**Kick-off: autonomous disinfection spray robot**

Clinics, schools and offices want rooms fogged with dilute hypochlorite at night, with nobody inside. We will build a self-driving indoor robot that follows a mapped route and fogs as it goes. Plan for 1,000 a year.

**Work**
- Carries 10 L of liquid.
- Fogs at 1.2 L/h or more for 4 h on one charge. Droplets must be under 10 µm, so that surfaces do not get wet.
- Travels at 0.7 m/s between rooms.
- Staff set jobs on the robot while standing, and fill and drain it without tools.

**Building**
- Turns on the spot within a 600 mm circle. Height up to 1,600 mm.
- No more than 70 kg without liquid, because two people lift it into a van.
- Crosses the buildings' 10 mm sills and 30 mm lift gaps, and drives up and down 1 in 12 ramps with a full load.
- Indoors, 5 to 40 °C, in its own mist.

**Safety**
- One push by a bystander stops wheels and fog. A second push must not restart them.
- Stopped or without power, it stays put on the ramp. Staff must still be able to wheel it away by hand.
- An emergency stop must not tip it.

**Dock**
It uses our existing floor dock: 29.4 V at 7 A, two sprung contacts 101 and 128 mm above the floor, and an infrared beacon at 210 mm. The robot backs onto it.

**Cost**
Works cost is to stay under €4,000, with tooling written off over three years.

**Who makes it**
We assemble and test in our own hall, and have a small machine shop. Regional suppliers cover plastics and rubber by all the common routes, castings, forgings, machined parts, sheet metal and welding, profiles, wire goods, electronics, and painting and plating.

---

The hard case is a full robot on the ramp. I allow 59.5 kg dry, so 69.5 kg full, or 682 N. A slope of 1 in 12 takes 57 N, accelerating at 0.5 m/s² takes 35 N, and rolling resistance at 2 % takes 14 N: about 105 N at the floor. The other driver is energy. Four hours has to come from a battery that also sits in the base.

**A round base that can climb**

A square base that turns within 600 mm has sides of only 424 mm. A round one can use the whole circle. I take 500 mm diameter, which leaves nearly 50 mm all round for steering error. Two driven wheels on the centre line turn it on the spot, and four 75 mm twin-wheel castors carry the rest.

With 165 mm tyres, 105 N needs 105 × 0.0825 / 2 = 4.3 N m per wheel. A hub motor rated at 5 N m gives that directly, and 93 rpm gives 0.8 m/s. The alternative is a planetary gearmotor behind each wheel. Between the battery strap and the tyre there are 84 mm, and such a motor with encoder and brake is well over 100 mm long. The hub motor also needs no gearbox, belt or shaft bearings of mine.

Rigid wheels would fail at the first sill. When the front castors stand on 10 mm, the body rises 10 × 172/304 = 5.7 mm at the axle, and the tyres hang. So each wheel gets 10 mm of droop and 12 mm of bump. A swing arm is cheaper than guides, but with a 100 mm arm pivoted at 95 mm height, 53 N of drive changes the tyre load by 53 × 95/100 = 50 N, up one way and down the other. Upright guides do not do this.

The carrier therefore slides on two 12 mm hardened rods. The tyre stands 50 mm outboard of them. Its 135 N makes a couple of 6.8 N m, or about 118 N at each end of a 57 mm bush length. Plain bushes at a friction of 0.2 would hold back 47 N of the 135 N. Ball bushes, rated 657 N each, hold back almost nothing. Carriers and axle clamps are milled aluminium, so that both bush seats and the axle groove come from one set-up.

Four springs press down with 1.75 N/mm × 27 mm = 47 N each. With the wheel units' own weight, the tyres bear about 270 N. At a friction of 0.4 that is 108 N of grip against the 105 N needed. Stiffer springs would grip better but unload the castors, which keep this tall body upright.

Each hub has a spring-applied 3 N m brake. Together they hold 2 × 3/0.0825 = 73 N against 57 N on the ramp.

**Fog without a compressor**

Compressed-air nozzles make fine droplets, but a compressor of some 300 W would use 1.2 kWh in a shift. An ultrasonic atomizer needs 72 W at its full 1.5 L/h. At 1.7 MHz the usual capillary-wave formula gives droplets of about 3 µm.

Its discs want a steady depth of liquid. Inside the main tank the level would fall by nearly 250 mm. So I put a small chamber above the tank. A pump lifts liquid into a bath behind a 70 mm weir, which leaves 31 mm over the discs, and the surplus runs back. A blower sends air over the bath, and the fog leaves through a 98 mm bore.

That bore is also the filling opening. The spray pipe is a push fit on an O-ring. With it off, liquid poured into the collar runs over the weir into the tank. A float calls "full" at 8.9 L, and the bath, running back, brings it to 10 L. Overfilling leaves by a relief hose under the base.

**Wet back, dry front**

The tank could lie in the base for a lower centre of mass, but wheels, battery, lidar and drive electronics fill that space. It stands above the deck instead, in a drip tray at the back. A steel bulkhead separates it from boards and cable trunks at the front. Wetted parts are HDPE, PP, PVC, ABS, EPDM, silicone, glass and stainless steel. Steel sheet is powder-coated.

The chassis is an 8 mm base plate and a 3 mm deck. On it stand two side frames joined by three cross pans, all 2 mm S235. A welded tube frame would need a jig and would pull out of true, and the covers show 0.5 mm seams. Laser-cut, bent and bolted sheet needs no tooling at 1,000 a year, and clinch nuts replace welding.

The cost target decides the covers. Front and rear body shells are the same moulding turned half round, and so are the speaker grilles and upper blanks. If a second large shell mould costs €60,000, that is €20 a robot over three years. The seam between the shells is 1.5 mm, because they seat on opposite ends of the pans. Thermoforming has cheaper tools, but the screw cups would have to be added by hand. The tank is rotationally moulded, since its tool is cheap and a hollow box with a sump suits it.

**Power, stopping and pushing**

The dock's 29.4 V fixes seven lithium-ion cells in series. 20 Ah would hold 518 Wh and fall a few minutes short of the four hours, so the battery has 25 Ah, or 648 Wh: 35 cells of 5 Ah, 21 × 70 mm each. At 1.2 L/h the load is 125 W. Peak current is 16 A for the drives, 4.4 A for fog and 1.9 A for logic, so 22.3 A behind a 25 A fuse.

A red mushroom button on a yellow ring stands on the left rear shoulder. It latches when pushed, and is reset by turning. Two posts under the cap, one on each side of it, stand on the top pan and take the blow. The button drops a self-holding relay that feeds wheels and fog. Neither a second push nor the turn pulls the relay in; that takes a confirmation on the screen and the system switch. A selector behind the front panel lifts the brakes straight from the battery, so a stopped robot can be wheeled away. When the main battery is dead, a small reserve battery behind the selector does it.

Two cable trunks rise through grommets at the front. The motor leads have slack for the suspension, and the speaker leads have loops so that a shell can be held aside while plugged.

**Building and opening it**

The base comes first: posts, rods, castors, wheel units, springs, battery, tray, deck. The rods are tightened only after the carriers have placed them. Then come one side frame, floor pan, tank, bulkhead and fog chamber from the open side, the second frame, the head, and the covers. With the two magnetic seam covers pulled off and six screws out, the rear skirt comes away without the body shells, for the fuses. With the charge bracket also off, the battery slides out backward. The maintenance cover is held by magnets, and behind it the drain hose pulls down into a bucket.

**Against the brief**

- 10 L: met, to the tank's top tick: 160 × 256 × 246 mm inside = 10.1 L.
- 1.2 L/h for 4 h: met at the atomizer. The robot shuts down with 5 % of the battery left, to lift the brakes, so 0.95 × 648/125 = 4.9 h, which leaves nearly a fifth for ageing. 20 Ah would give 3.9 h. At the full 1.5 L/h it is about 4.4 h.
- Droplets: about 3 µm at the discs; to be tested at the mouth, as is the rate, since fog that settles on the way runs back.
- Mapped route: not shown; lidar and navigation computer are fitted, but their software must still be proved.
- 0.7 m/s: met, 0.8 m/s.
- Screen at standing height: met, 1,151 mm. Tool-free filling and draining: met, but liquid must be lifted to 1,168 mm, and about 0.1 L stays in the sump below the cock.
- 600 mm circle: met, about 512 mm over the charging contacts. Height: met, 1,430 mm.
- 70 kg: met, 59.5 kg.
- Sills: the travel suffices, but a castor needs a run-up: from a standstill a pair under 206 N takes 206 × 25.5/27.5 = 191 N, against 108 N of grip. To be tested. Gaps: a castor dips 3 mm into 30 mm; to be tested. If either fails, the castors must be larger.
- Ramp: torque is met. Grip has almost no margin, and droop at the ramp's foot takes some of it: 6.2 mm leaves 0.4 × (270 − 7 × 6.2) = 91 N. A steady climb takes 71 N, so starts on the ramp must be gentler; to be tested on damp floors. If the tyres slip, they need a grippier tread. Downhill, the brakes stop it from 0.4 m/s in 69.5 × 0.4²/2/(73 − 57) = 0.35 m.
- 5 to 40 °C and mist: to be tested, above all at the steel's cut edges and on the atomizer's stainless steel, which hypochlorite can pit. What corrodes must get a zinc primer or another metal.
- Stop and no restart: met. A second push would unlatch a push-on, push-off switch; the mushroom button stays latched until it is turned, and even then the circuit stays dead.
- Holding on the ramp: the brakes suffice, 73 N against 57 N, but the tyres need a friction of 57/270 = 0.21; to be tested on damp floors. Wheeling away: met, also with the main battery dead. Someone would then have to push with about 90 N against the brakes on the level, and more up the ramp, so the brake selector has a reserve battery of 2 Ah. The brakes draw 0.66 A, so half its charge lifts them for 1/0.66 = 1.5 h. The robot checks that charge at every start, and takes no job below half.
- Tipping: the brakes give 73 N × 0.4 m = 29 N m, with the centre of mass estimated at 400 mm. Rolling resistance adds 14 N × 0.4 m = 6 N m. A castor pair lifts at an estimated 38 N m at the least. To be tested; if a pair lifts, the wheelbase must grow.
- Dock: met, with contacts at 101 and 128 mm and the receiver at 210 mm, and 7 A through a 10 A fuse.
- €4,000: not costed; the parts list must be priced before release. Shared mouldings, untooled sheet metal and direct drive serve it.

The weak spot is the castors' narrow track. A sideways push of about 30 N at the cap lifts the far pair. The body then leans about 2° until a buffer meets the carrier and the drive tyre takes over. The base can keep its width: on the 10° slope that floor appliances are usually tried on, with 7° of lean for the full 12 mm of bump, the centre of mass moves 400 × tan 17° = 122 mm, inside the tyre's 185 mm. The full robot must still stand on that slope facing every way; if it falls, the castors must move out. Overfilling also wets the floor under the robot, which I prefer to wetting the blower. Staff could slip there, so the robot is to come with a mat with a raised edge, which isn't in the model yet, and to be filled on it. Its instructions have mat and wheels wiped before it drives off. At 0.7 m square and 8 mm deep, which is lower than the sills, the mat holds 3.9 L.

design.py (build123d, millimetres) builds the pieces and their assembly, and ends with product, the parts list, where each made piece names the folder of its shop programs. Its other words: bodies: what moves as one, the first standing still; joins: how the copies of a body hold; joints: a tree, each at 0 in the pose drawn; holds_by: the pair that keeps a setting, or hand, or load; stops: copies that meet at the end of a range; followers: pushed along until they touch; rolls: how it runs on the floor; springs: their two ends; cables: drawn only; order: each copy with the way it comes from, and how far; show: about six seconds of the product at work; comes_out: pulls right out; along: threaded on before the wire is fixed; bends: pressed aside as the other moves; carries: the load of its use; yearly: how many are made in a year; spec: the ratings, loads, sizes and flows of such a product; drives: what moves each axis; tools: tool points with their payload. Part 1 of 4:

FILE: design.py
"""Autonomous disinfection spray robot. +x is ahead, +y its left side, the floor is z = 0.

Shells, plates and the tank are drawn about the robot's upright axis, at their height above the floor.
"""

import functools
import math

from build123d import *


# ---- Skin
WALL = 3
SEAM = 0.5  # between neighbouring covers
SHELL_SEAM = 1.5  # between the body shells, which seat on opposite ends of the pans: it takes up the scatter of both shells and a pan
DRAFT = 0.6  # the least draft of mouldings, in degrees
SHUT_OFF = 3  # the lean of faces where the halves of a mould shut on each other, in degrees
INSIDE_R, ROOT_R = WALL / 2, 0.8  # inside corners of mouldings: between walls, and at the roots of ribs and bosses
RUN_OUT = 50  # the bodies that the covers are cut from run on past their edges
RECESS = 3.1  # a flush cover lies this deep
BASE_R = 250
SKIRT_LOW, BODY_LOW, BODY_TOP = 42, 313, 1092
SKIRT_LIP, SKIRT_RIM = 5, 8  # the front skirt's lip laps behind the body shell, the rims turn in below
BODY_HALF, FACE_R, CORNER_R = 196, 750, 90  # the body's plan: four bulged faces and their corners
SHOULDER_LOW, SHOULDER_TOP = 319, 383
SLOT_LOW, SLOT_TOP = 219, 262  # lidar slot
SLOT_END, SLOT_NOSE = (14, 218), (143, 28)  # its V-shaped back wall
SCOOP_X, SCOOP_OVAL, SCOOP_LOW = 217, (22, 75), 187  # the dish under the slot: its back edge, the half axes of its plan, and its foot
LIDAR_GAP, LIDAR_GAP_X = 54, 213  # the opening in the slot's floor, and its round front end; behind the lidar it widens by the shut-off angle
EYE_Z, EYE_PITCH, EYE_D = 196, 27, 11
SONAR_Z, SONAR_SIZE, SONAR_R, SONAR_BEVEL = 284, (51, 28), 11, 2
SONAR_BOSS_Y, SONAR_BOSS_X = 35, 231
NOSE_SCREW_Z = 164
SYSTEM_SWITCH = (125, -180)
SEAM_COVER_W, SEAM_COVER_T, SEAM_COVER_LOW, SEAM_COVER_TOP = 30, 1.8, 73, 290
SEAM_COVER_Z = (SEAM_COVER_LOW + SEAM_COVER_TOP) / 2
SEAM_MAGNET_PITCH = 96
TAB_Y, TAB_T, TAB_H = 242.5, 2.8, 22  # the skirts' screw tabs, under the seam covers
TAB_X = -SEAM_COVER_W / 2
FRONT_TABS, REAR_TABS = (110, 279), (157, 253)
BLOCK_Z, BLOCK_SIZE, BLOCK_WALL, BLOCK_X = 147, (56, 168), 2.5, 230  # charging block, and its seat
CONTACT_Z, CONTACT_SIZE, CONTACT_STUDS = (101, 128), (41, 10), 26
CONTACT_SEAT, CONTACT_SLEEVE = BASE_R - 5, (5, 3)  # a brass sleeve carries the live stud's pressure past the plastic
LIVE_STUDS = [(side * CONTACT_STUDS / 2, z) for side, z in zip((-1, 1), CONTACT_Z)]
PLAIN_STUDS = [(-y, z) for y, z in LIVE_STUDS]
BLOCK_SCREWS, INFRARED_Z, INFRARED_D = (114.5, 157), 210, 18
TAIL_SCREW = (57, 155)
DOOR_X, DOOR_LOW, DOOR_TOP, DOOR_R = 124, 391, 819, 20  # front panel and maintenance cover
COVER_TOP = 806  # leaves a finger groove above the maintenance cover
HATCH_X, HATCH_LOW, HATCH_TOP = 138, 417, 785  # the opening behind them
NOTCH_W, NOTCH_H = 66, 10
BLANK_W, BLANK_LOW, BLANK_R = 202, 1022, 18
GRILLE_Z, GRILLE_SIZE, GRILLE_R, GRILLE_BEVEL = 926, (140, 55), 9, 1.2
GRILLE_FIELD, GRILLE_ROWS, GRILLE_PITCH, GRILLE_HOLE = 40, 9, (5.2, 4.5), 2.4
SPEAKER_X, SPEAKER_EAR, SPEAKER_CUP = 184, 10, 42
STRIP_W, STRIP_LOW, STRIP_TOP = 39, 402, 1070
LIGHT_Z, LIGHTS, LIGHT_PITCH, LIGHT_SIZE = 956, 9, 13, (22, 8)
STRIP_SCREWS, STRIP_BACK, STRIP_BRIM, STRIP_WALL = (450, 770, 1045), 190, 5, 2.5
DIFFUSER_Y, DIFFUSER_SIZE = 192.2, (28, 120)
LEVEL_Z, LEVEL_SIZE = 562, (45, 301)
SCALE_TICKS, SCALE_PITCH = 16, 17
VENT_Y, VENT_Z, VENT_ROWS, VENT_PITCH, VENT_SIZE = (42, 52), 565, 11, 23.5, (4.5, 16)
SCREEN_AT, SCREEN_TILT = (99, 0, 1151), 20
BEZEL_SIZE, BEZEL_R, BEZEL_CROWN = (180, 288), 42, 1000
SCREEN_ACTIVE, SCREEN_CASE = (136, 217), (144, 230)  # 10.1 inch
SCREEN_GLASS, SCREEN_TAPE, SCREEN_LEDGE = 1.1, 0.5, 1.8  # thicknesses: the foam tape seals the glass on the cap's ledge, and lets the cap expand under it
# The cap's flank, from the body's rim to the screen: (share of the way inward, share of the rise)
CAP_SIDE = ((0, 0), (0.03, 0.2), (0.15, 0.37), (0.33, 0.51), (0.55, 0.64), (0.75, 0.77), (0.9, 0.9), (1, 1))
CAP_BACK = ((0, 0), (0.015, 0.22), (0.07, 0.41), (0.2, 0.55), (0.45, 0.64), (0.72, 0.75), (0.89, 0.88), (1, 1))
FRONT_CAP_BOSSES, REAR_CAP_BOSSES = ((150, 138), (25, 158)), ((-150, 100), (-25, 158))
CAP_LIP = (5, 6, 2)  # the rear cap laps under the front one: root, reach and thickness
STOP_AT, STOP_D, STOP_HEAD, STOP_STEM, STOP_TRAVEL = (-90, 112), 16, 5, 10, 4
STOP_BUTTON, STOP_RING = 40, (54, STOP_D + 0.2, 1)  # the mushroom's width, and the yellow ring under it
STOP_SEAT, STOP_TURRET, STOP_PROP = 1158, 56, 36  # its flat seat on the cap: height and width; the posts on both sides of it stand on the top pan
PIPE_X, PIPE_D, PIPE_TOP = -99, 104, 1304
PIPE_BORE, PIPE_CHAMFER, SOCKET_D = PIPE_D - 2 * WALL, 1, PIPE_D + 0.4
COLLAR_TOP, COLLAR_LEDGE, COLLAR_LOW = 1168, 1143, 1115
NOZZLE_WALL, SPIGOT_WALL, SPIGOT_L, CEMENT_GAP = 2.5, 2, 12, 0.2
GATE_PAD = (5, 1.1)  # a flat for the gate in the inner bevel of the spigot's end: its width and depth
# The nozzle is cemented from two halves and a tube, so two fine seams show
# The nozzle's sections: x, z, tilt, half width, half depth
NOZZLE = ((PIPE_X, PIPE_TOP + 1, 0, PIPE_D / 2, PIPE_D / 2), (-99, 1325, 8, 52.5, 52.5), (-101, 1345, 18, 57, 55), (-108, 1365, 28, 71, 59), (-118, 1380, 35, 85, 62), (-126, 1390, 40, 92, 62))

# ---- Chassis
SHEET, BEND_R = 2, 2
BEND_OUT = BEND_R + SHEET
CLINCH = {3: (4.2, 6.3, 1.5), 4: (5.4, 7.9, 2), 5: (6.4, 8.7, 2), 6: (8.7, 11, 4)}  # self-clinching nuts by thread: hole, body, height
EAR_T = 2.5  # the mounting ears of bought units
PLATE_R, PLATE_LOW, PLATE_TOP = 240, 87, 95
TRAY_R, TRAY_TOP = 236, 186
TRAY_LOW = TRAY_TOP - SHEET
DECK_LOW, DECK_TOP = 302, 305
DECK_POSTS = ((-190, 90), (-190, -90), (102, 0))  # the battery slides in between the first two, up to the third
TRAY_POSTS = ((150, 150), (150, -150), (-165, 145), (-165, -145))
DECK_POST_D, TRAY_POST_D, POST_THREAD = 20, 16, 16
BRACKET_W, BRACKET_SCREW_Y, BRACKET_SCREW_PITCH = 44, 224, 24
WHEEL_D, WHEEL_W, TRACK = 165, 45, 370  # 6.5 inch hub motor
AXLE_D, AXLE_FLATS, AXLE_Z = 16, 14, WHEEL_D / 2
ROD_D, ROD_X, ROD_Y = 12, 45, 135
ROD_SPIGOT, ROD_SEAT, ROD_FLOAT, ROD_WASHER_T = (8.96, 6), 9, 9.3, 3  # the front rod's seat is reamed; the rear rod floats until its carrier has placed it
DROOP, BUMP = 10, 12  # for a sill of 10 mm, and the foot of a ramp of 5 degrees
STOP_WASHER_T = 3
BUSH_D, BUSH_L, BUSH_GROOVES = 21, 57, (46, 1.3, 20)  # long linear ball bush for a 12 mm shaft; its grooves: outer span, width, root
BUSH_LOW = PLATE_TOP + STOP_WASHER_T + DROOP
BUSH_TOP = BUSH_LOW + BUSH_L
CARRIER_L, CARRIER_W, NOSE_L, CARRIER_H = 124, 34, 48, BUSH_GROOVES[0] - 2 * BUSH_GROOVES[1]
CARRIER_LOW = BUSH_LOW + (BUSH_L - CARRIER_H) / 2
CARRIER_TOP = CARRIER_LOW + CARRIER_H
CLAMP_GAP, CLAMP_T, CLAMP_SCREWS, CLAMP_SCREW_L = 1, 22, (28, 18), 35  # its screws at 10 N m bend the clamp with 124 MPa, under half its yield
BUFFER_D, BUFFER_H, BUFFER_POST_D, BUFFER_POST_L = 20, 22, 16, 118  # 4 mm above its carrier, so that the tyre takes a sideways lean early
# 1.75 N/mm and 47 N fitted. With their own weight the two wheels bear 270 N, and start the full robot on 5 degrees at a friction of 0.4.
# The rest of the weight stays on the castors: no pair of them lifts under 38 N m fore or aft, and the brakes tip with 29 N m at most.
SPRING_D, SPRING_WIRE, SPRING_COILS, SPRING_FREE, SPRING_FITTED = 20, 2, 16, 127, 100
SPRING_WASHER = (24, 13, 2.5)  # ISO 7089 M12, at both ends of each spring
SPRING_LOW = BUSH_TOP + SPRING_WASHER[2]
ROD_CLIP_Z, ROD_GROOVE = SPRING_LOW + SPRING_FITTED + SPRING_WASHER[2], (11.5, 1.1)  # a DIN 471 circlip keeps each spring on its rod
# DIN 471 circlips: groove, thickness, width opposite the gap, lugs' height and width, plier holes, gap
ROD_CIRCLIP, BUSH_CIRCLIP = (ROD_GROOVE[0], 1, 1.8, 3.3, 3.4, 1.7, 3.3), (BUSH_GROOVES[2], 1.2, 2.7, 4.1, 4, 2, 4)
BRAKE_D, BRAKE_TORQUE = 80, 3  # inside each hub motor; N m
CASTOR_AT, CASTOR_D, CASTOR_W, CASTOR_TRAIL, CASTOR_STEM = (152, 92), 75, 62, 20, 20
LEAD_WHEEL_X, LEAD_WHEEL_D, LEAD_WHEEL_LIFT, LEAD_WHEEL_SCREWS = 200, 50, 8, 38
MASTER_SWITCH, MASTER_BODY, MASTER_SCREWS, MASTER_SWING = (-140, -160), (30, 22, 17), 44, 16  # a rocker under the plate, 40 from the tyre
BATTERY_SIZE = (210, 150, 80)
BATTERY_X = DECK_POSTS[2][0] - DECK_POST_D / 2 - BATTERY_SIZE[0] / 2
STRAP_OFFSET, STRAP_W, STRAP_SCREW_Y, PAD_T, PAD_FITTED = 90, 26, 92, 3, 2
CHARGE_W, CHARGE_TOP, BATTERY_STOP_H, CHARGE_FOOT = 132, 170, 28, (-219, 40)  # the charge bracket; its screws stand behind the tray's edge
LIDAR_X, LIDAR_SCREWS, CAMERA_X, CAMERA_SCREWS = 183, 40, 217, 60
DRIVER_AT, DRIVER_SCREWS = (-15, -66), (140, 70)
COMPUTER_AT, COMPUTER_SCREWS = (-15, 66), (140, 70)
CONVERTER_AT, REGULATOR_AT, CONVERTER_SCREWS = (20, -85), (10, 92), 86
STANDOFF_D, STANDOFF_L = 4.2, 10
BOARD_T, BOARD_CORNER, BOARD_HOLE, BOARD_INSET = 1.6, 2, 3.2, 5
POWER_BOARD_AT, POWER_BOARD = (-157, 0), (100, 150)
MOTION_BOARD_AT, MOTION_BOARD = (0, 10), (90, 80)  # its inertial sensor lies near the turning axis
TRAY_WAYS, DECK_WAYS, WAY_D = ((-112, 100), (-112, -100)), ((-112, 50), (-112, -50), (65, 35)), 35

# ---- Upper frame
FRAME_Y, FRAME_X, FRAME_LIP = 172, 110, 18
FRAME_FOOT_Y, FRAME_FOOT_X = 187, (-72, -42, 42, 72)
PAN_X, PAN_Y, PAN_FLANGE, PAN_SCREW_DROP = 180, FRAME_Y - SHEET, 28, 16
PAN_FRONT_W, PAN_SIDE_W, PAN_SCREW_X = 210, 170, 70
FLOOR_PAN, SHELF_PAN, TOP_PAN = 420, 812, BODY_TOP
SHELL_SCREW_Y, MAGNET_Y = 75, 40
FLOOR_ROW, SHELF_ROW, TOP_ROW = (z - PAN_SCREW_DROP for z in (FLOOR_PAN, SHELF_PAN, TOP_PAN))
PAN_WAYS = ((125, 105), (125, -105))
BULKHEAD_LOW, BULKHEAD_TOP, BULKHEAD_SCREWS, BULKHEAD_SCREW_X = 480, 742, (510, 710), 60
FOG_BOARD_AT, FOG_BOARD, LEVEL_LAMP_Z = (85, 640), (100, 90), 560
LIGHT_BOARD, LIGHT_BOARD_Y, LIGHT_BOARD_SCREWS = (144, 26), 185, 132
HEAD_COMPUTER_AT, HEAD_COMPUTER_SCREWS, ANTENNA_AT = (75, 0), 140, (-55, -105)
RELEASE_AT, RELEASE_SWING = (140, 0), 90  # the brake release switch, on the floor pan behind the front panel
RELEASE_D, RELEASE_HEAD, RELEASE_KNOB = 22, 3, 18
RELEASE_HOLE, RELEASE_KEYWAY = 22.3, (3.2, 13)  # IEC 60947-5-1, mounting hole D22 with its keyway
RESERVE_AT, RESERVE_SIZE, RESERVE_SCREWS = (92, 0), (24, 134, 72), 146  # the brakes' reserve battery, on the floor pan behind the release switch

# ---- Fog unit
# It is filled from above, through the collar with the spray pipe pulled off: the liquid runs over the chamber's weir into the tank.
# The tank's air leaves by a vent hose and a standpipe in the chamber. The upper float calls "full" at 8.9 L, which the bath makes up to the top tick.
# What is poured beyond that leaves by the relief hose, 77 under the blower's port, and runs out under the base plate.
# The pump lifts the liquid into the bath behind the weir; when the pump stops, the bath runs back through it.
TANK_X, TANK_Y, TANK_LOW, TANK_TOP, TANK_R, TANK_WALL = (-148, 20), 132, FLOOR_PAN + WALL, 712, 12, 4  # 10 L to the top tick
SUMP_H, SUMP_W, SUMP_R, BEAD_Y = 16, (52, 68), 6, 95  # a channel in the floor, for pump and drain
TANK_FLOOR = TANK_LOW + SUMP_H
NECK_H, NECK_THREAD, NECK_PITCH = 22, (716, 733), 3
NECK_TOP = TANK_TOP + NECK_H
WELL_AT, WELL_D, WELL_BORE = (-72, 54), 100, 80
FILLER_AT, FILLER_D, FILLER_BORE = (-18, -72), 40, 34
BREATHER_AT, BREATHER_BORE = (FILLER_AT[0], 0), 7
TANK_OPENINGS = {"well": (WELL_AT, WELL_BORE + 6), "filler": (FILLER_AT, FILLER_BORE + 6), "vent": (BREATHER_AT, BREATHER_BORE + 6)}
FULL_FLOAT_AT = (-20, 660)  # in the tank's left wall
DRAIN_AT, TANK_FLOAT_AT, FLOAT_HOLE = (WELL_AT[1], 447), (WELL_AT[1], 450), 16  # the cock is behind the maintenance cover
TAP_AT, TAP_SPOUT, DRAIN_BEND, DRAIN_RISE = 14, 26, 35, 343  # the drain hose is stowed upright, and pulled down into a bucket
GASKET_T, GASKET_FITTED = 2, 1.6
HEAD_LOW, HEAD_T, HEAD_D = NECK_TOP + GASKET_FITTED, 4, 95.8  # it passes the lock ring's thread, whose crests are 96.75 across
HEAD_TOP = HEAD_LOW + HEAD_T
HEAD_PILOT = (WELL_BORE - 1, 5, 2)  # a ring that centres head and gasket in the neck: outside, height, wall
HOSE_BORE, HOSE_D, BARB_BORE, HOSE_WAY = 10, 13, 6.4, 15  # all small hoses, the bore of their spigots, and their holes
RELIEF_BORE, RELIEF_D, RELIEF_PASSAGE, RELIEF_HOLE, RELIEF_WAY = 19, 25, 15, 25, 32  # the relief hose, its elbow's bore, and the holes for elbow and hose
BARBS = {HOSE_BORE: (11.2, 14), RELIEF_BORE: (21, 17), FILLER_D: (42.5, 17)}  # by the hose's bore: the barb across, and how far the hose goes on
BARB_L, COLLAR_L = 6, 2  # the barb's cone and land; the collar that the hose butts on
HOSE_GRIP, WIDE_GRIP, CLIP_W, WIDE_CLIP_W, CLIP_INSET = BARBS[HOSE_BORE][1], BARBS[FILLER_D][1], 6, 8, 1.5  # each clip sits behind its barb
HEAD_COLLARS = (COLLAR_L, HEAD_PILOT[1] + COLLAR_L)  # above and below
PUMP_GLAND, PUMP_H, PUMP_HOSE, FEED_HOSE, OVERFLOW_HOSE, VENT_HOSE, SPILL_HOSE = (20, 20), 33, 260, 62, 90, 84, 335
PUMP_HOSE_LOW = HEAD_LOW - HEAD_COLLARS[1] - PUMP_HOSE
PUMP_LOW = PUMP_HOSE_LOW - COLLAR_L - PUMP_H  # it hangs on its hose, 6 above the sump's floor
DRIP_X, DRIP_Y, DRIP_R, DRIP_TOP, TRAY_PEGS = (-179, 62), 138, 20, FLOOR_PAN + 19, (-120, 20)
BEARER_Y, FIN_Y, FIN_TOP, TANK_PLAY = (-100, -45, 12, 100), (-45, 12), 455, 2  # the tank's size strays by 1 %
SPILL_AT, SPILL_LOW = (-154, 121), FLOOR_PAN - 20  # the drip tray's outlet; its hose ends under the base plate
CLAMP_Y, CLAMP_W, CLAMP_SCREW_Z, CLAMP_SLOT, CLAMP_HOOK = -32, 28, 731, 11, 44
TANK_PAD, TANK_PAD_FITTED = (30, 26, 5), 4
CHAMBER_X, CHAMBER_SIZE, CHAMBER_R, CHAMBER_TOP = -52, (206, 200), 18, 987
CHAMBER_FLANGE, FLANGE_R, LID_HOLE, LID_BOSS = (240, 234), 30, 4.5, 14
LIQUID_DEPTH, WEIR_X, WEIR_T = 70, -40, 1.6
CHAMBER_FEET = [(CHAMBER_X + a * 89, b * 60) for a in (1, -1) for b in (1, -1)]
LID_BOLTS = [(CHAMBER_X + a * u, b * v) for u, v in ((113.5, 55), (58, 110.5)) for a in (1, -1) for b in (1, -1)]
FOAM_T, FOAM_FITTED, LID_PAD_D, LID_LIP = 3, 2, 8, (2.2, 12)  # the lid's pads set the gasket's squeeze
LID_LOW = CHAMBER_TOP + FOAM_FITTED
LID_TOP = LID_LOW + WALL
LID_GLAND, GLAND_BOSS = (25, -72), 8
BAFFLE_D, BAFFLE_GRIP, BAFFLE_Z, BAFFLE_LEG = 93, 20, LID_LOW - 30, (14, 6)  # leg: width, and the reach of its hook
ATOMIZER_AT, ATOMIZER_Z, ATOMIZER_SCREWS = (PIPE_X, 6), SHELF_PAN + 16, (134, 56)  # its four heads lie under the riser
CHAMBER_FLOAT_AT = (-54, 876)
STANDPIPE_D, STANDPIPE_BORE, STANDPIPE_TOP = 15.5, 12, 875
RELIEF_AT, RELIEF_LEG, RELIEF_KNEE = (14, 136, 858), 47, 16  # the elbow's corner, beside the chamber's return side; its legs and its bend
RELIEF_DROP, RELIEF_BEND, RELIEF_VEER, RELIEF_LOW = (-127, 152), 60, 72, 80  # the hose bends down behind the side frame, and veers out past the tank
BLOWER_AT, BLOWER_D, BLOWER_H, BLOWER_LOW, BLOWER_SCREWS, BLOWER_THREAD = (112, -29), 100, 46, 923, 44, 7
AIR_Z, AIR_HOLE, AIR_D, AIR_BORE = BLOWER_LOW + BLOWER_H / 2, 50, 42, 36
BLOWER_WEB_X, BLOWER_FOOT_X, BLOWER_FOOT_SCREWS = 151, 166, 30
RISER_L, SEAL_GROOVE = 147.5, (12, 2.7, 101.2)  # groove: from the end, width, root; for a 2 mm O-ring

UP, DOWN = (Align.CENTER, Align.CENTER, Align.MIN), (Align.CENTER, Align.CENTER, Align.MAX)
X, Y, Z = Vector(1, 0, 0), Vector(0, 1, 0), Vector(0, 0, 1)
SIDES = (1, -1)
SCREEN_PLANE = Plane(Location(SCREEN_AT, (0, SCREEN_TILT, 0)))


# ======== Shapes that several pieces share

def tan(degrees):
    return math.tan(math.radians(degrees))


def rod(start, way, d, length):
    return Solid.make_cylinder(d / 2, length, Plane(start, z_dir=way))


def peg(tip, way, d, length, draft=1):
    """A moulded boss or core pin: d across at its tip, and wider by the draft along the way to its root."""
    return Solid.make_cone(d / 2, d / 2 + length * tan(draft), length, Plane(tip, z_dir=way))


def slab(x, y, z):
    """A box between two values of each coordinate."""
    return Solid.make_box(abs(x[1] - x[0]), abs(y[1] - y[0]), abs(z[1] - z[0]), Plane((min(x), min(y), min(z))))


def window(plane, at, size, radius, depth, taper=0):
    """A prism with round corners; a radius of None makes its ends half circles."""
    with BuildPart() as prism:
        with BuildSketch(plane):
            with Locations(at):
                if radius is None:
                    SlotOverall(max(size), min(size), rotation=90 * (size[1] > size[0]))
                else:
                    RectangleRounded(*size, radius)
        extrude(amount=depth, taper=taper)
    return prism.part


def grown(size, by):
    return size[0] + 2 * by, size[1] + 2 * by


def plan(z, inset=0.0, square=1.0):
    """The body's outline at height z: eight arcs, from the base's circle (square = 0) to the rounded square (1)."""
    back = FACE_R - BODY_HALF
    corner = (math.sqrt(2 * (FACE_R - CORNER_R) ** 2 - back ** 2) - back) / 2
    half = math.degrees(math.atan2(corner, back + corner))
    arcs = []
    for turn in range(0, 360, 90):
        for centre, radius, start, end in (((-back, 0), FACE_R, -half, half), ((corner, corner), CORNER_R, half, 90 - half)):
            at = Vector(centre[0] * square, centre[1] * square, z).rotate(Axis.Z, turn)
            reach = X * (BASE_R + (radius - BASE_R) * square - inset)
            arcs.append(Edge.make_three_point_arc(*[at + reach.rotate(Axis.Z, turn + angle) for angle in (start, (start + end) / 2, end)]))
    return Wire(arcs)


@functools.cache
def column(inset):
    """The straight body."""
    return Solid.extrude(Face(plan(BODY_LOW - 20, inset)), (0, 0, 950))


@functools.cache
def hull(inset):
    """The body with its shoulder, which flares out to the round base. It runs past both ends of the shells."""
    low, top, steps = SHOULDER_LOW - 0.45 * inset, SHOULDER_TOP - 0.45 * inset, 10
    sections = [plan(low + (top - low) * k / steps, inset, math.sin(math.pi / 2 * k / steps) ** 2) for k in range(steps + 1)]
    with BuildPart() as body:
        add(Solid.make_loft(sections))
        extrude(Face(sections[0]), amount=RUN_OUT, dir=-Z)
        extrude(Face(sections[-1]), amount=BODY_TOP + RUN_OUT - top, dir=Z)
    return body.part


def bezel(inset):
    """The outline round the screen, flat: a cushion with round corners."""
    a, b = BEZEL_SIZE[0] / 2 - inset, BEZEL_SIZE[1] / 2 - inset
    u, v = a - b * b / (2 * BEZEL_CROWN), b - a * a / (2 * BEZEL_CROWN)
    with BuildSketch() as outline:
        with BuildLine():
            for side in SIDES:
                ThreePointArc((side * u, -v), (side * a, 0), (side * u, v))
                ThreePointArc((-u, side * v), (0, side * b), (u, side * v))
        make_face()
        fillet(outline.vertices(), BEZEL_R - inset)
    return outline.sketch.face()


def even_points(outline, count, shift=0.0):
    """Points at even steps round a closed outline, anticlockwise from its foremost point. shift moves them toward its sides."""
    fine = outline.positions([k / 1440 for k in range(1440)])
    if fine[0].cross(fine[10]).Z < 0:
        fine.reverse()
    first = min(range(len(fine)), key=lambda k: abs(math.atan2(fine[k].Y, fine[k].X)))
    shares = [k / count + shift * math.sin(4 * math.pi * k / count) for k in range(count)]
    return [fine[(first + round(share * len(fine))) % len(fine)] for share in shares]


@functools.cache
def dome(inset):
    """The cap: rings that rise from the body's rim to the sloped screen, low and long at the back."""
    count, shift = 72, 0.047  # the rim's corners run to the screen's corners
    rim, top = even_points(plan(BODY_TOP), count), [SCREEN_PLANE.from_local_coords(p) for p in even_points(bezel(0).outer_wire(), count, shift)]
    rings = []
    for side, back in zip(CAP_SIDE, CAP_BACK):
        ring = []
        for a, b in zip(rim, top):
            behind = math.sin(math.pi / 2 * min(max((60 - a.X) / 220, 0), 1)) ** 2
            inward, rise = (s + (t - s) * behind for s, t in zip(side, back))
            ring.append(Vector(a.X + (b.X - a.X) * inward, a.Y + (b.Y - a.Y) * inward, a.Z + (b.Z - a.Z) * rise))
        rings.append(ring)
    if inset:
        outer, rings = rings, []
        for k, ring in enumerate(outer):
            below, above = outer[max(k - 1, 0)], outer[min(k + 1, len(outer) - 1)]
            along = [ring[(j + 1) % count] - ring[j - 1] for j in range(count)]
            rings.append([p - t.cross(b - a).normalized() * inset for p, t, a, b in zip(ring, along, below, above)])
        rings[0] = even_points(plan(BODY_TOP - 1, inset), count)
        rings[-1] = [SCREEN_PLANE.offset(-inset).from_local_coords(p) for p in even_points(bezel(0.5 * inset).outer_wire(), count, shift)]
    return Solid.make_loft([Wire([Edge.make_spline(ring, periodic=True, parameters=list(range(count + 1)))]) for ring in rings])


# ======== Base covers

def lip_radius(inset):
    return BASE_R - WALL - 0.3 - inset * 2 / 3


def drum(inset):
    """The skirts' round body, with its turned-in lower edge and the lip that laps behind the body shells."""
    top, lip = BODY_LOW - SEAM - inset, lip_radius(inset)
    with BuildPart() as body:
        with BuildSketch(Plane.XZ) as section:
            Polygon((0, SKIRT_LOW + inset), (BASE_R - inset, SKIRT_LOW + inset), (BASE_R - inset, top), (lip, top), (lip, BODY_LOW + RUN_OUT), (0, BODY_LOW + RUN_OUT), align=None)
            fillet(section.vertices().group_by(Axis.Y)[0].sort_by(Axis.X)[-1], 7 - inset)
        revolve(axis=Axis.Z)
        if inset:  # the room inside is open below
            add(rod((0, 0, SKIRT_LOW - RUN_OUT), Z, 2 * (BASE_R - SKIRT_RIM), RUN_OUT + 10))
    return body.part.rotate(Axis.Z, 90)


def slot_ceiling(x):
    return SLOT_TOP - (BASE_R - x) * tan(DRAFT)


def lidar_slot(by):
    """What the slot and the camera's scoop take out of the front skirt, grown by a wall."""
    (end_x, end_y), (nose_x, nose_y) = SLOT_END, SLOT_NOSE
    half = [(nose_x, nose_y), (end_x, end_y), (end_x, 270), (270, 270)]
    narrow = BASE_R * tan(DRAFT)
    slope = Vector(BASE_R - SCOOP_X, 0, SCOOP_LOW - SLOT_LOW)
    with BuildPart() as slot:
        with BuildSketch(Plane.XY.offset(SLOT_LOW - 10)):
            Polygon(*reversed(half), *[(x, -y) for x, y in half], align=None)
            if by:
                offset(amount=by, kind=Kind.INTERSECTION)
        extrude(amount=70, dir=Z)
        with BuildSketch(Plane.XZ):
            Polygon((0, SLOT_LOW + narrow - by), (2 * BASE_R, SLOT_LOW - narrow - by), (2 * BASE_R, SLOT_TOP + narrow + by), (0, SLOT_TOP - narrow + by), align=None)
        extrude(amount=280, both=True, mode=Mode.INTERSECT)
        along_back = slot.edges().filter_by(Axis.Z, reverse=True).filter_by_position(Axis.X, 0, nose_x + 1).filter_by_position(Axis.Y, -BASE_R, BASE_R)
        fillet(along_back, INSIDE_R + by)
        with BuildSketch(Plane(Vector(SCOOP_X + SCOOP_OVAL[0], 0, SLOT_LOW) - slope * 0.2)):
            Ellipse(SCOOP_OVAL[0] - by * slope.length / slope.Z, SCOOP_OVAL[1] + by)
        extrude(amount=1.5 * slope.length, dir=slope.normalized())
    return slot.part


@functools.cache
def front_drum(inset):
    with BuildPart() as body:
        add(drum(inset))
        add(lidar_slot(inset), mode=Mode.SUBTRACT)
        if inset == WALL:  # the room inside is round where the slot's walls meet the drum
            fillet(body.edges(Select.NEW), INSIDE_R)
    return body.part


def lidar_gap(top):
    """The skirt slides on past the lidar through this gap."""
    r, wall = LIDAR_GAP / 2, SLOT_NOSE[0]
    flank = X * (LIDAR_GAP_X - r) + (Y * r).rotate(Axis.Z, -SHUT_OFF)
    wide = flank.Y + (flank.X - wall) * tan(SHUT_OFF)
    with BuildPart() as gap:
        with BuildSketch(Plane.XY.offset(SLOT_LOW - 10)):
            with BuildLine():
                sides = Polyline(*both_sides([(flank.X, flank.Y), (wall, wide), (wall - r, wide)]))
                ThreePointArc(sides @ 1, (LIDAR_GAP_X, 0), sides @ 0)
            make_face()
        extrude(amount=top - SLOT_LOW + 10, dir=Z)
    return gap.part


def skirt_tabs(heights, side_of_root):
    """Tabs that run from the wall onto the side brackets, under the seam covers."""
    tip, edge = TAB_X - 10 * side_of_root, SEAM / 2 if side_of_root > 0 else -SEAM_COVER_W - SEAM
    inner, outer = TAB_Y + (10 + BRACKET_W / 2) * tan(DRAFT), TAB_Y + TAB_T - 14 * tan(DRAFT)
    tabs = []
    for side in SIDES:
        for z in heights:
            tabs.append(window(Plane.YZ.offset(tip), (side * (inner + outer) / 2, z), (outer - inner, TAB_H), 0.5, 80 * side_of_root, -DRAFT))
            tabs.append(window(Plane.YZ.offset(edge), (side * (TAB_Y + 5), z), (8, TAB_H - 2), 0.5, 50 * side_of_root, -DRAFT))
    return Compound([tab & rod((0, 0, 0), Z, 2 * BASE_R - WALL / 2, BODY_LOW) for tab in tabs])


def tab_holes(heights):
    return [rod((TAB_X, -BASE_R, z), Y, 4.5, 2 * BASE_R) for z in heights]


def system_switch_seat():
    x, y = SYSTEM_SWITCH
    return Location((x, y, slot_ceiling(x)), (0, 180 - DRAFT, 0))


def nose_screw_well(by=0.0):
    return peg((TRAY_R + WALL - by, 0, NOSE_SCREW_Z), X, 6.4 + 2 * by, 16)


def make_front_skirt(drilled=True):
    with BuildPart() as skirt:
        add(front_drum(0))
        add(front_drum(WALL), mode=Mode.SUBTRACT)
        add(slab((SEAM / 2, 300), (-300, 300), (0, BODY_LOW + SKIRT_LIP)), mode=Mode.INTERSECT)
        add(skirt_tabs(FRONT_TABS, 1))
        add(lidar_gap(SLOT_TOP - 4), mode=Mode.SUBTRACT)
        for side in SIDES:  # the sonar's bosses
            add(peg((SONAR_BOSS_X, side * SONAR_BOSS_Y, SONAR_Z), X, 6, 15))
            add(rod((SONAR_BOSS_X, side * SONAR_BOSS_Y, SONAR_Z), X, 2.3, 12), mode=Mode.SUBTRACT)
        add(window(Plane.YZ.offset(240), (0, SONAR_Z), grown(SONAR_SIZE, SEAM), SONAR_R + SEAM, 15), mode=Mode.SUBTRACT)
        add([rod((SCOOP_X, k * EYE_PITCH, EYE_Z), X, EYE_D, BASE_R - SCOOP_X) for k in (-1, 0, 1)], mode=Mode.SUBTRACT)
        add(peg((TRAY_R, 0, NOSE_SCREW_Z), X, 11, 12.5))
        add([nose_screw_well(), rod((TRAY_R, 0, NOSE_SCREW_Z), X, 3.4, 5)], mode=Mode.SUBTRACT)
        if drilled:
            add(tab_holes(FRONT_TABS), mode=Mode.SUBTRACT)
            add(rod((*SYSTEM_SWITCH, SLOT_TOP - 10), Z, 12.2, 20), mode=Mode.SUBTRACT)
    return skirt.part


def seam_notch(side, by=0.0):
    """Where the seam cover lies in the rear skirt."""
    size = grown((2 * SEAM_COVER_W, SEAM_COVER_TOP - SEAM_COVER_LOW), by)
    return window(Plane.XZ.offset(-side * 235), (0, SEAM_COVER_Z), size, 10 + by, -side * 25)


def tail_screw_wells(by=0.0):
    return [peg((-BLOCK_X - WALL + by, side * TAIL_SCREW[0], TAIL_SCREW[1]), -X, 6.4 + 2 * by, 16) for side in SIDES]


def make_rear_skirt(drilled=True):
    """It has no lip, and so comes off by itself for the fuses and the battery."""
    with BuildPart() as skirt:
        add(drum(0))
        add(drum(WALL), mode=Mode.SUBTRACT)
        add(slab((-300, -SEAM / 2), (-300, 300), (0, BODY_LOW - SEAM)), mode=Mode.INTERSECT)
        add([seam_notch(side, SEAM) for side in SIDES], mode=Mode.SUBTRACT)
        add(skirt_tabs(REAR_TABS, -1))
        add(window(Plane.YZ.offset(-240), (0, BLOCK_Z), grown(BLOCK_SIZE, SEAM), None, -15), mode=Mode.SUBTRACT)
        for side in SIDES:
            at = (-BLOCK_X, side * TAIL_SCREW[0], TAIL_SCREW[1])
            add(peg(at, -X, 11, 11.8))
            add(rod(at, -X, 3.4, 5), mode=Mode.SUBTRACT)
        add(tail_screw_wells(), mode=Mode.SUBTRACT)
        if drilled:
            add(tab_holes(REAR_TABS), mode=Mode.SUBTRACT)
    return skirt.part


def magnet_boss(tip, way, length):
    """A hollow boss with a pocket for a 10 x 3 magnet at its tip."""
    return peg(tip, way, 13, length) - rod(tip, way, 10.1, 3) - peg(tip, way, 8, length, -1)


def make_seam_cover():
    """The left one, drawn about its middle height; turned over, it is the right one."""
    size = (2 * SEAM_COVER_W, SEAM_COVER_TOP - SEAM_COVER_LOW)
    with BuildPart() as cover:
        Cylinder(BASE_R, size[1] + 10)
        Cylinder(BASE_R - SEAM_COVER_T, size[1] + 10, mode=Mode.SUBTRACT)
        add(window(Plane.XZ.offset(-235), (0, 0), size, 10, -25), mode=Mode.INTERSECT)
        split(bisect_by=Plane.YZ.offset(-SEAM / 2), keep=Keep.BOTTOM)
        add([magnet_boss((TAB_X, TAB_Y, side * SEAM_MAGNET_PITCH / 2), Y, 6.1) for side in SIDES])
    return cover.part


def contact_pockets(by):
    return [window(Plane.YZ.offset(-CONTACT_SEAT), (0, z), grown(CONTACT_SIZE, by), 0.2 + by, -10, -1) for z in CONTACT_Z]


def block_body(inset):
    """The charging block: a shallow tub whose face lies flush with the skirt."""
    with BuildPart() as body:
        add(window(Plane.YZ.offset(-BLOCK_X + inset), (0, BLOCK_Z), grown(BLOCK_SIZE, -inset), None, -26, taper=1))
        add(rod((0, 0, 0), Z, 2 * (BASE_R - inset), BODY_LOW), mode=Mode.INTERSECT)
        if inset:
            fillet(body.faces().sort_by(Axis.X)[0].edges(), BLOCK_WALL / 2)
            add(contact_pockets(0.1 + inset * 0.8), mode=Mode.SUBTRACT)
            add(Compound([pocket.translate(X * inset) for pocket in contact_pockets(0.1 + inset * 0.8)]), mode=Mode.SUBTRACT)
    return body.part


def make_charging_block():
    with BuildPart() as block:
        add(block_body(0))
        add(block_body(BLOCK_WALL), mode=Mode.SUBTRACT)
        add(contact_pockets(0.1), mode=Mode.SUBTRACT)
        add([rod((-240, *at), -X, d, 8) for d, places in ((3.4, PLAIN_STUDS), (CONTACT_SLEEVE[0] + 0.2, LIVE_STUDS)) for at in places], mode=Mode.SUBTRACT)
        for z in BLOCK_SCREWS:
            add(peg((-BLOCK_X, 0, z), -X, 9.4, 18.5))
            add([peg((-BLOCK_X - WALL, 0, z), -X, 6.2, 20), rod((-BLOCK_X, 0, z), -X, 3.4, 5)], mode=Mode.SUBTRACT)
        floor = block.faces().sort_by_distance((BLOCK_WALL - BASE_R, 0, INFRARED_Z))[0]
        fillet(floor.inner_wires().edges(), BLOCK_WALL / 4)  # round the bosses and the backs of the contacts' pockets
        add(rod((-240, 0, INFRARED_Z), -X, INFRARED_D, 15), mode=Mode.SUBTRACT)
    return block.part


# ======== Body covers, drawn at the front; turned half round they serve at the back

def doorway(by=0.0, top=DOOR_TOP, x=DOOR_X, low=DOOR_LOW, radius=DOOR_R):
    """All that lies within a door's outline, which wraps round the body's two corners."""
    return window(Plane.XZ.offset(-230), (x + 100, (low + top) / 2), grown((200, top - low), by), radius + by, 460)


def hatch():
    """The opening behind a door, with a notch for the level window."""
    return doorway(0, HATCH_TOP, HATCH_X, HATCH_LOW, 12) + window(Plane.YZ.offset(170), (0, LEVEL_Z), grown(LEVEL_SIZE, 7), None, 40)


def blank_field(by=0.0):
    return window(Plane.YZ.offset(170), (0, BLANK_LOW + 60), grown((BLANK_W, 120), by), BLANK_R + by, 40)


def grille_field(by=0.0):
    return window(Plane.YZ.offset(170), (0, GRILLE_Z), grown(GRILLE_SIZE, by), GRILLE_R + by, 40)


def strip_field(side, by=0.0):
    return window(Plane.XZ.offset(-side * 185), (0, (STRIP_LOW + STRIP_TOP) / 2), grown((STRIP_W, STRIP_TOP - STRIP_LOW), by), None, -side * 20)


@functools.cache
def shell_body(inset):
    """The body with the recesses for its door, finger notch, blank and grille."""
    with BuildPart() as fields:
        add([doorway(inset), blank_field(inset), grille_field(inset)])
        add(window(Plane.YZ.offset(170), (0, DOOR_LOW), grown((NOTCH_W, 2 * NOTCH_H), inset), 4 + inset, 40))
        add(column(inset + RECESS), mode=Mode.SUBTRACT)
    return hull(inset) - fields.part


def shell_screw_wells(by=0.0):
    return [peg((PAN_X + WALL - by, side * SHELL_SCREW_Y, z), X, 9 + 2 * by, 12) for side in SIDES for z in (FLOOR_ROW, SHELF_ROW, TOP_ROW)]


def make_body_shell():
    rows = (FLOOR_ROW, SHELF_ROW, TOP_ROW)
    with BuildPart() as shell:
        add(shell_body(0))
        add(shell_body(WALL), mode=Mode.SUBTRACT)
        add(slab((SHELL_SEAM / 2, 300), (-300, 300), (BODY_LOW, BODY_TOP)), mode=Mode.INTERSECT)
        add([hatch(), grille_field(-5), *[strip_field(side, SEAM) for side in SIDES]], mode=Mode.SUBTRACT)
        add([peg((PAN_X, side * SHELL_SCREW_Y, z), X, 14, 8) for side in SIDES for z in rows])  # cups for the screws
        add(shell_screw_wells(), mode=Mode.SUBTRACT)
        add([rod((PAN_X, side * SHELL_SCREW_Y, z), X, 4.5, 5) for side in SIDES for z in rows], mode=Mode.SUBTRACT)
        add([rod((PAN_X, side * MAGNET_Y, z), X, 14, 16) for side in SIDES for z in rows], mode=Mode.SUBTRACT)  # locate the magnet bosses
        chamfer(shell.edges(Select.NEW).filter_by_position(Axis.X, BODY_HALF - RECESS - WALL, BODY_HALF), ROOT_R)  # leads them in, and clears their roots
    return shell.part


def door(top):
    with BuildPart() as panel:
        add(column(0))
        add(column(WALL), mode=Mode.SUBTRACT)
        add(doorway(-SEAM, top), mode=Mode.INTERSECT)
        add([magnet_boss((PAN_X, side * MAGNET_Y, z), X, 13) for side in SIDES for z in (FLOOR_ROW, SHELF_ROW)])
        fillet(panel.edges(Select.NEW), ROOT_R)
        with BuildSketch(Plane.YZ.offset(189)):  # ribs
            with Locations(*[(side * 90, 610) for side in SIDES]):
                Rectangle(1.8, 320)
        extrude(amount=-9, taper=1)
        fillet(panel.edges(Select.NEW), ROOT_R)
    return panel.part


def make_front_panel():
    return door(DOOR_TOP)


def make_maintenance_cover():
    seat = BODY_HALF - WALL - 1
    with BuildPart() as cover:
        add(door(COVER_TOP))
        add(window(Plane.YZ.offset(seat), (0, LEVEL_Z), grown(LEVEL_SIZE, 6), None, 2))  # a flat seat for the pane
        with BuildSketch(Plane.YZ.offset(185)):
            with Locations((0, LEVEL_Z)):
                SlotOverall(LEVEL_SIZE[1], LEVEL_SIZE[0], rotation=90)
            with Locations(*[(side * y, VENT_Z) for y in VENT_Y for side in SIDES]):
                with GridLocations(0, VENT_PITCH, 1, VENT_ROWS):
                    SlotOverall(VENT_SIZE[1], VENT_SIZE[0], rotation=90)
        extrude(amount=15, mode=Mode.SUBTRACT)
    return cover.part


def scale_ticks():
    """(height, length) of the level scale's ticks: every fifth is long."""
    return [((k - (SCALE_TICKS - 1) / 2) * SCALE_PITCH, 14 if k % 5 else 24) for k in range(SCALE_TICKS)]


def make_level_window():
    with BuildPart() as pane:
        with BuildSketch():
            SlotOverall(LEVEL_SIZE[1] + 10, LEVEL_SIZE[0] + 10, rotation=90)
        extrude(amount=WALL)
        with BuildSketch(Plane.XY.offset(WALL)):
            Rectangle(0.4, (SCALE_TICKS - 1) * SCALE_PITCH)
            for y, length in scale_ticks():
                with Locations((0, y)):
                    Rectangle(length, 0.4)
        extrude(amount=-0.3, mode=Mode.SUBTRACT)
    return pane.part


def make_upper_blank():
    """Hides the shell's top screws; a suction cup lifts it off its magnets."""
    with BuildPart() as blank:
        add(column(0))
        add(column(WALL), mode=Mode.SUBTRACT)
        add(blank_field(-SEAM), mode=Mode.INTERSECT)
        split(bisect_by=Plane.XY.offset(BODY_TOP), keep=Keep.BOTTOM)
        add([magnet_boss((PAN_X, side * MAGNET_Y, TOP_ROW), X, 13) for side in SIDES])
        fillet(blank.edges(Select.NEW), ROOT_R)
    return blank.part


def make_speaker_grille():
    last = GRILLE_ROWS // 2
    dots = [(a * GRILLE_PITCH[0], b * GRILLE_PITCH[1]) for a in range(-last, last + 1) for b in range(-last, last + 1) if abs(a * b) < last ** 2]
    with BuildPart() as grille:
        add(column(0))
        add(column(WALL), mode=Mode.SUBTRACT)
        add(grille_field(-SEAM), mode=Mode.INTERSECT)
        chamfer(grille.faces().sort_by(Axis.X)[-1].edges(), GRILLE_BEVEL)
        with BuildSketch(Plane.YZ.offset(185)):
            with Locations(*[(side * GRILLE_FIELD, GRILLE_Z) for side in SIDES]), Locations(*dots):
                Circle(GRILLE_HOLE / 2)
        extrude(amount=15, mode=Mode.SUBTRACT)
        for side in SIDES:
            add(peg((SPEAKER_X, side * SPEAKER_EAR, GRILLE_Z), X, 6, 10))
            add(rod((SPEAKER_X, side * SPEAKER_EAR, GRILLE_Z), X, 2.3, 9), mode=Mode.SUBTRACT)
    return grille.part


def strip_body(inset):
    """The side strip: a hat whose brim lies behind the shells' edges."""
    middle, size = (0, (STRIP_LOW + STRIP_TOP) / 2), (STRIP_W, STRIP_TOP - STRIP_LOW)
    with BuildPart() as body:
        add(window(Plane.XZ.offset(-STRIP_BACK), middle, grown(size, -inset), None, inset - 6.2, taper=1))
        if not inset:
            add(window(Plane.XZ.offset(-STRIP_BACK), middle, grown(size, STRIP_BRIM), None, -2.2))
    return body.part


def light_windows(y, by, depth):
    return [window(Plane.XZ.offset(-y), (0, LIGHT_Z + (k - LIGHTS // 2) * LIGHT_PITCH), grown(LIGHT_SIZE, by), None, -depth) for k in range(LIGHTS)]


def make_side_strip():
    with BuildPart() as strip:
        add(strip_body(0))
        add(strip_body(STRIP_WALL), mode=Mode.SUBTRACT)
        add(light_windows(STRIP_BACK, 0, 10), mode=Mode.SUBTRACT)
        for z in STRIP_SCREWS:
            add(peg((0, FRAME_Y, z), Y, 8.5, 22.5, DRAFT))
            add(peg((0, FRAME_Y, z), Y, 3.4, 21.5, -DRAFT), mode=Mode.SUBTRACT)
        for side in SIDES:
            at = (0, LIGHT_BOARD_Y, LIGHT_Z + side * LIGHT_BOARD_SCREWS / 2)
            add(peg(at, Y, 6, 9.5))
            add(rod(at, Y, 2.3, 8.7), mode=Mode.SUBTRACT)
    return strip.part


def make_light_diffuser():
    with BuildPart() as diffuser:
        add(window(Plane.XZ.offset(-DIFFUSER_Y), (0, LIGHT_Z), DIFFUSER_SIZE, 3, -1.5))
        add(light_windows(DIFFUSER_Y + 1.5, -0.1, STRIP_WALL))
    return diffuser.part


# ======== Cap and pipe

def cap_boss(x, y):
    """A boss from the dome down to the top pan, with a pilot for a 5.5 mm thread-forming screw."""
    tip = (x, y, TOP_PAN)
    return (peg(tip, Z, 11, 80, DRAFT) & dome(WALL / 2).translate(-Z * 0.01)) - peg(tip, Z, 4.4, 80, -DRAFT)


def cap_bosses(places):
    return [cap_boss(x, side * y) for x, y in places for side in SIDES]


def screen_well(inset):
    """An upright prism over the screen's outline, as deep as the glass and its tape."""
    outline = SCREEN_PLANE.offset(-SCREEN_GLASS).location * bezel(inset)
    return Solid.extrude(outline.translate(-Z * SCREEN_TAPE / SCREEN_PLANE.z_dir.Z), Z * 30)


def front_cap_room(share):
    """The room under the front cap, to a share of the way from the outside through its wall and the screen's ledge."""
    return dome(share * WALL).split(SCREEN_PLANE.offset(-SCREEN_GLASS - SCREEN_TAPE - share * SCREEN_LEDGE), Keep.BOTTOM)


def screen_opening():
    with BuildSketch(SCREEN_PLANE.offset(-12)) as opening:
        with Locations((3, 0)):
            RectangleRounded(*grown(SCREEN_CASE, 4), 6)
    return Solid.extrude(opening.sketch.face(), Z * 30)


def make_front_cap():
    with BuildPart() as cap:
        add(dome(0))
        add(front_cap_room(1), mode=Mode.SUBTRACT)
        add(slab((SEAM / 2, 300), (-300, 300), (BODY_TOP + SEAM, 1300)), mode=Mode.INTERSECT)
        add(cap_bosses(FRONT_CAP_BOSSES))
        add([screen_well(2.5), screen_opening()], mode=Mode.SUBTRACT)
    return cap.part


CAP_LIP_INSETS = (WALL + 0.3, WALL + 0.3 + CAP_LIP[2])


def cap_lip():
    """It lies under the seam, and leads what runs in there down to the sides."""
    (root, reach, _), (outer, inner) = CAP_LIP, CAP_LIP_INSETS
    under, behind = (slab((-root, x), (-300, 300), (BODY_TOP + SEAM, 1300)) for x in (reach, -SEAM / 2))
    return ((dome(outer) & under) + (dome(WALL / 2) & behind)) - dome(inner)


def make_rear_cap():
    axis = (PIPE_X, 0)
    with BuildPart() as cap:
        add(dome(0))
        add(dome(WALL), mode=Mode.SUBTRACT)
        add(slab((-300, -SEAM / 2), (-300, 300), (BODY_TOP + SEAM, 1300)), mode=Mode.INTERSECT)
        add(cap_lip())
        add(peg((*axis, COLLAR_TOP), -Z, SOCKET_D + 6, 45) - dome(WALL / 2))  # the collar: a socket for the pipe above, one for the riser below
        add(peg((*axis, COLLAR_LOW), Z, SOCKET_D + 6, 55) & dome(WALL / 2))
        add(peg((*axis, COLLAR_LEDGE), Z, SOCKET_D - 0.2, 40, DRAFT), mode=Mode.SUBTRACT)
        add(peg((*axis, COLLAR_LEDGE - WALL), -Z, SOCKET_D - 0.2, 40, DRAFT), mode=Mode.SUBTRACT)
        add(rod((*axis, COLLAR_LOW), Z, PIPE_BORE, 60), mode=Mode.SUBTRACT)
        bosses = [*cap_bosses(REAR_CAP_BOSSES), *[cap_boss(STOP_AT[0], STOP_AT[1] + side * STOP_PROP) for side in SIDES]]  # the last two take no screws, but the blow on the stop button
        add(bosses)
        roots = cap.edges().filter_by(GeomType.BSPLINE).filter_by(lambda edge: edge.is_closed).sort_by(SortBy.LENGTH, reverse=True)
        fillet(roots[:2], INSIDE_R)  # of the collar, above and below
        fillet(roots[2:2 + len(bosses)], ROOT_R)
        add(peg((*STOP_AT, STOP_SEAT), -Z, STOP_TURRET, 30) - dome(WALL / 2))  # the stop button's seat, hollow from below
        add([peg((*STOP_AT, STOP_SEAT - WALL), -Z, STOP_TURRET - 2 * WALL, 30), rod((*STOP_AT, STOP_SEAT), -Z, STOP_D + 0.4, 10)], mode=Mode.SUBTRACT)
    return cap.part


def pipe(length, grooves):
    with BuildPart() as tube:
        Cylinder(PIPE_D / 2, length, align=UP)
        chamfer(tube.edges().filter_by(GeomType.CIRCLE).sort_by(Axis.Z)[:len(grooves)], PIPE_CHAMFER)
        add([rod((0, 0, z - SEAL_GROOVE[1] / 2), Z, PIPE_D + 2, SEAL_GROOVE[1]) - rod((0, 0, 0), Z, SEAL_GROOVE[2], length) for z in grooves], mode=Mode.SUBTRACT)
        Cylinder(PIPE_BORE / 2, length, align=UP, mode=Mode.SUBTRACT)
    return tube.part


def make_spray_pipe():
    return pipe(PIPE_TOP - COLLAR_LEDGE, [SEAL_GROOVE[0]])


def make_fog_riser():
    return pipe(RISER_L, [SEAL_GROOVE[0], RISER_L - SEAL_GROOVE[0]])


def nozzle_plane(row):
    return Plane(Location((row[0], 0, row[1]), (0, -row[2], 0)))


def oval(row, inset=0.0):
    wide, deep = row[3] - inset * (1 + row[2] / 150), row[4] - inset
    ring = [nozzle_plane(row).from_local_coords((deep * math.sin(k * math.pi / 12), wide * math.cos(k * math.pi / 12), 0)) for k in range(24)]
    return Wire([Edge.make_spline(ring, periodic=True, parameters=list(range(25)))])


def horn(inset):
    """The nozzle leans back and flares to a wide oval mouth. Below, a cone narrows to a spigot that fits into the pipe."""
    x, foot, *rest = NOZZLE[0]
    sections = [oval(row, inset) for row in [(x, foot + inset, *rest), *NOZZLE[1:]]]
    spigot = [oval((x, z, 0, PIPE_BORE / 2 - CEMENT_GAP, PIPE_BORE / 2 - CEMENT_GAP), inset * SPIGOT_WALL / NOZZLE_WALL) for z in (PIPE_TOP - SPIGOT_L - RUN_OUT * bool(inset), PIPE_TOP + inset)]
    with BuildPart() as body:
        add([Solid.make_loft(sections), Solid.make_loft([*spigot, sections[0]], ruled=True)])
        if inset:  # the room inside runs out of the mouth
            extrude(Face(sections[-1]), amount=3 * RUN_OUT, dir=nozzle_plane(NOZZLE[-1]).z_dir)
    return body.part


GATE_PAD_R = PIPE_BORE / 2 - CEMENT_GAP - SPIGOT_WALL + 0.05


def nozzle_half():
    with BuildPart() as half:
        add(horn(0))
        add(horn(NOZZLE_WALL), mode=Mode.SUBTRACT)
        split(bisect_by=Plane.XZ, keep=Keep.BOTTOM)
        for way, size in ((-Z, 0.8), (nozzle_plane(NOZZLE[-1]).z_dir, 1)):  # both rims are bevelled inside and outside
            rim = half.faces().filter_by(Plane((0, 0, 0), z_dir=way)).sort_by(Axis((0, 0, 0), way))[-1]
            chamfer(rim.edges().sort_by(SortBy.LENGTH)[-2:], size)
        with Locations((PIPE_X, GATE_PAD_R, PIPE_TOP - SPIGOT_L)):
            Box(*GATE_PAD, 1, align=(Align.CENTER, Align.MIN, Align.MIN))
    return half.part


def make_left_nozzle_half():
    return nozzle_half()


def make_right_nozzle_half():
    with BuildPart() as half:
        mirror(nozzle_half(), Plane.XZ)
    return half.part


# ======== Chassis and frame

def corners(at, pitch):
    return [(at[0] + a * pitch[0] / 2, at[1] + b * pitch[1] / 2) for a in SIDES for b in SIDES]


def board_posts(at, size):
    return corners(at, grown(size, -BOARD_INSET))


def both_sides(half):
    """A closed outline from its half on the side of +y."""
    return [*half, *[(x, -y) for x, y in reversed(half)]]


def flange(corner, inward, way, width, height):
    """A bend and its leg. corner: the middle of the outer edge; inward: along the plate; way: along the leg."""
    with BuildPart() as leg:
        with BuildSketch(Plane(corner, inward, inward.cross(way))) as section:
            Polygon((0, 0), (BEND_OUT + 1, 0), (BEND_OUT + 1, SHEET), (SHEET, SHEET), (SHEET, height), (0, height), align=None)
            fillet(section.vertices().sort_by_distance((SHEET, SHEET))[0], BEND_R)
            fillet(section.vertices().sort_by_distance((0, 0))[0], BEND_OUT)
        extrude(amount=width / 2, both=True)
    return leg.part


def strip(plane, middle, width):
    """A strip with square bends, from the corners of its middle line."""
    points = [Vector(p) for p in middle]
    lefts = [Z.cross((b - a).normalized()) * SHEET / 2 for a, b in zip(points, points[1:])]
    shifts = [lefts[0], *[a + b for a, b in zip(lefts, lefts[1:])], lefts[-1]]
    with BuildPart() as bent:
        with BuildSketch(plane) as section:
            with BuildLine():
                Polyline(*[p + s for p, s in zip(points, shifts)], *[p - s for p, s in zip(points[::-1], shifts[::-1])], close=True)
            make_face()
            for p, s, a, b in zip(points[1:], shifts[1:], lefts, lefts[1:]):
                inside = s if a.cross(b).Z > 0 else -s
                fillet(section.vertices().sort_by_distance(p + inside)[0], BEND_R)
                fillet(section.vertices().sort_by_distance(p - inside)[0], BEND_OUT)
        extrude(amount=width / 2, both=True)
    return bent.part


def bores(d, places):
    """Holes through the plate whose sketch is being drawn."""
    with BuildSketch() as holes:
        with Locations(*places):
            Circle(d / 2)
    return holes.sketch


RODS = corners((0, 0), (2 * ROD_X, 2 * ROD_Y))
CASTORS = corners((0, 0), (2 * CASTOR_AT[0], 2 * CASTOR_AT[1]))
BRACKET_SCREWS = corners((TAB_X, 0), (BRACKET_SCREW_PITCH, 2 * BRACKET_SCREW_Y))
STRAP_SCREWS = corners((BATTERY_X, 0), (2 * STRAP_OFFSET, 2 * STRAP_SCREW_Y))
CHARGE_SCREWS = [(CHARGE_FOOT[0], side * CHARGE_FOOT[1]) for side in SIDES]
BATTERY_STOP_X = BATTERY_X - BATTERY_SIZE[0] / 2 - PAD_FITTED
MASTER_EARS = [(MASTER_SWITCH[0] + side * MASTER_SCREWS / 2, MASTER_SWITCH[1]) for side in SIDES]
BUFFER_POSTS = [(0, side * ROD_Y) for side in SIDES]
FRONT_RODS, REAR_RODS = RODS[:2], RODS[2:]
FORK_SCREWS = [(LEAD_WHEEL_X, side * LEAD_WHEEL_SCREWS / 2) for side in SIDES]
UNIT_SCREWS = corners(DRIVER_AT, DRIVER_SCREWS) + corners(COMPUTER_AT, COMPUTER_SCREWS)
SENSOR_SCREWS = [(x, side * pitch / 2) for x, pitch in ((LIDAR_X, LIDAR_SCREWS), (CAMERA_X, CAMERA_SCREWS)) for side in SIDES]
FOOT_SCREWS = [(x, side * FRAME_FOOT_Y) for side in SIDES for x in FRAME_FOOT_X]
CONVERTER_EARS = [(x + side * CONVERTER_SCREWS / 2, y) for x, y in (CONVERTER_AT, REGULATOR_AT) for side in SIDES]
HEAD_EARS = [(HEAD_COMPUTER_AT[0], side * HEAD_COMPUTER_SCREWS / 2) for side in SIDES]
RESERVE_EARS = [(RESERVE_AT[0], RESERVE_AT[1] + side * RESERVE_SCREWS / 2) for side in SIDES]
CAP_SCREWS = [(x, side * y) for x, y in FRONT_CAP_BOSSES + REAR_CAP_BOSSES for side in SIDES]
BLOWER_FEET = [(BLOWER_FOOT_X, BLOWER_AT[1] + side * BLOWER_FOOT_SCREWS / 2) for side in SIDES]
BLOWER_EARS = [(BLOWER_AT[0] + side * BLOWER_SCREWS / 2, BLOWER_AT[1]) for side in SIDES]
POWER_POSTS, MOTION_POSTS = board_posts(POWER_BOARD_AT, POWER_BOARD), board_posts(MOTION_BOARD_AT, MOTION_BOARD)
BULKHEAD_POSTS = board_posts(FOG_BOARD_AT, FOG_BOARD) + [(0, LEVEL_LAMP_Z + side * LIGHT_BOARD_SCREWS / 2) for side in SIDES]
CLAMP_HOLES = [(CLAMP_Y + side * 7, CLAMP_SCREW_Z) for side in SIDES]
DRAIN_HOSE_AT = (TANK_X[0] - TAP_AT, DRAIN_AT[0] + TAP_SPOUT + DRAIN_BEND)
HOSE_WAYS = ((HOSE_WAY, [SPILL_AT]), (RELIEF_WAY, [RELIEF_DROP]))  # down through the base
BULKHEAD_X = TANK_X[1] + SHEET  # its dry face
BRACKET_H = DECK_LOW - PLATE_TOP


def pan_threads(top):
    z = top - PAN_SCREW_DROP
    return [((a * PAN_X, b * SHELL_SCREW_Y, z), X * -a, 4, SHEET) for a in SIDES for b in SIDES] + [((a * PAN_SCREW_X, b * PAN_Y, z), Y * -b, 5, SHEET) for a in SIDES for b in SIDES]


def down_threads(places, z, d, depth=SHEET):
    return [((x, y, z), -Z, d, depth) for x, y in places]
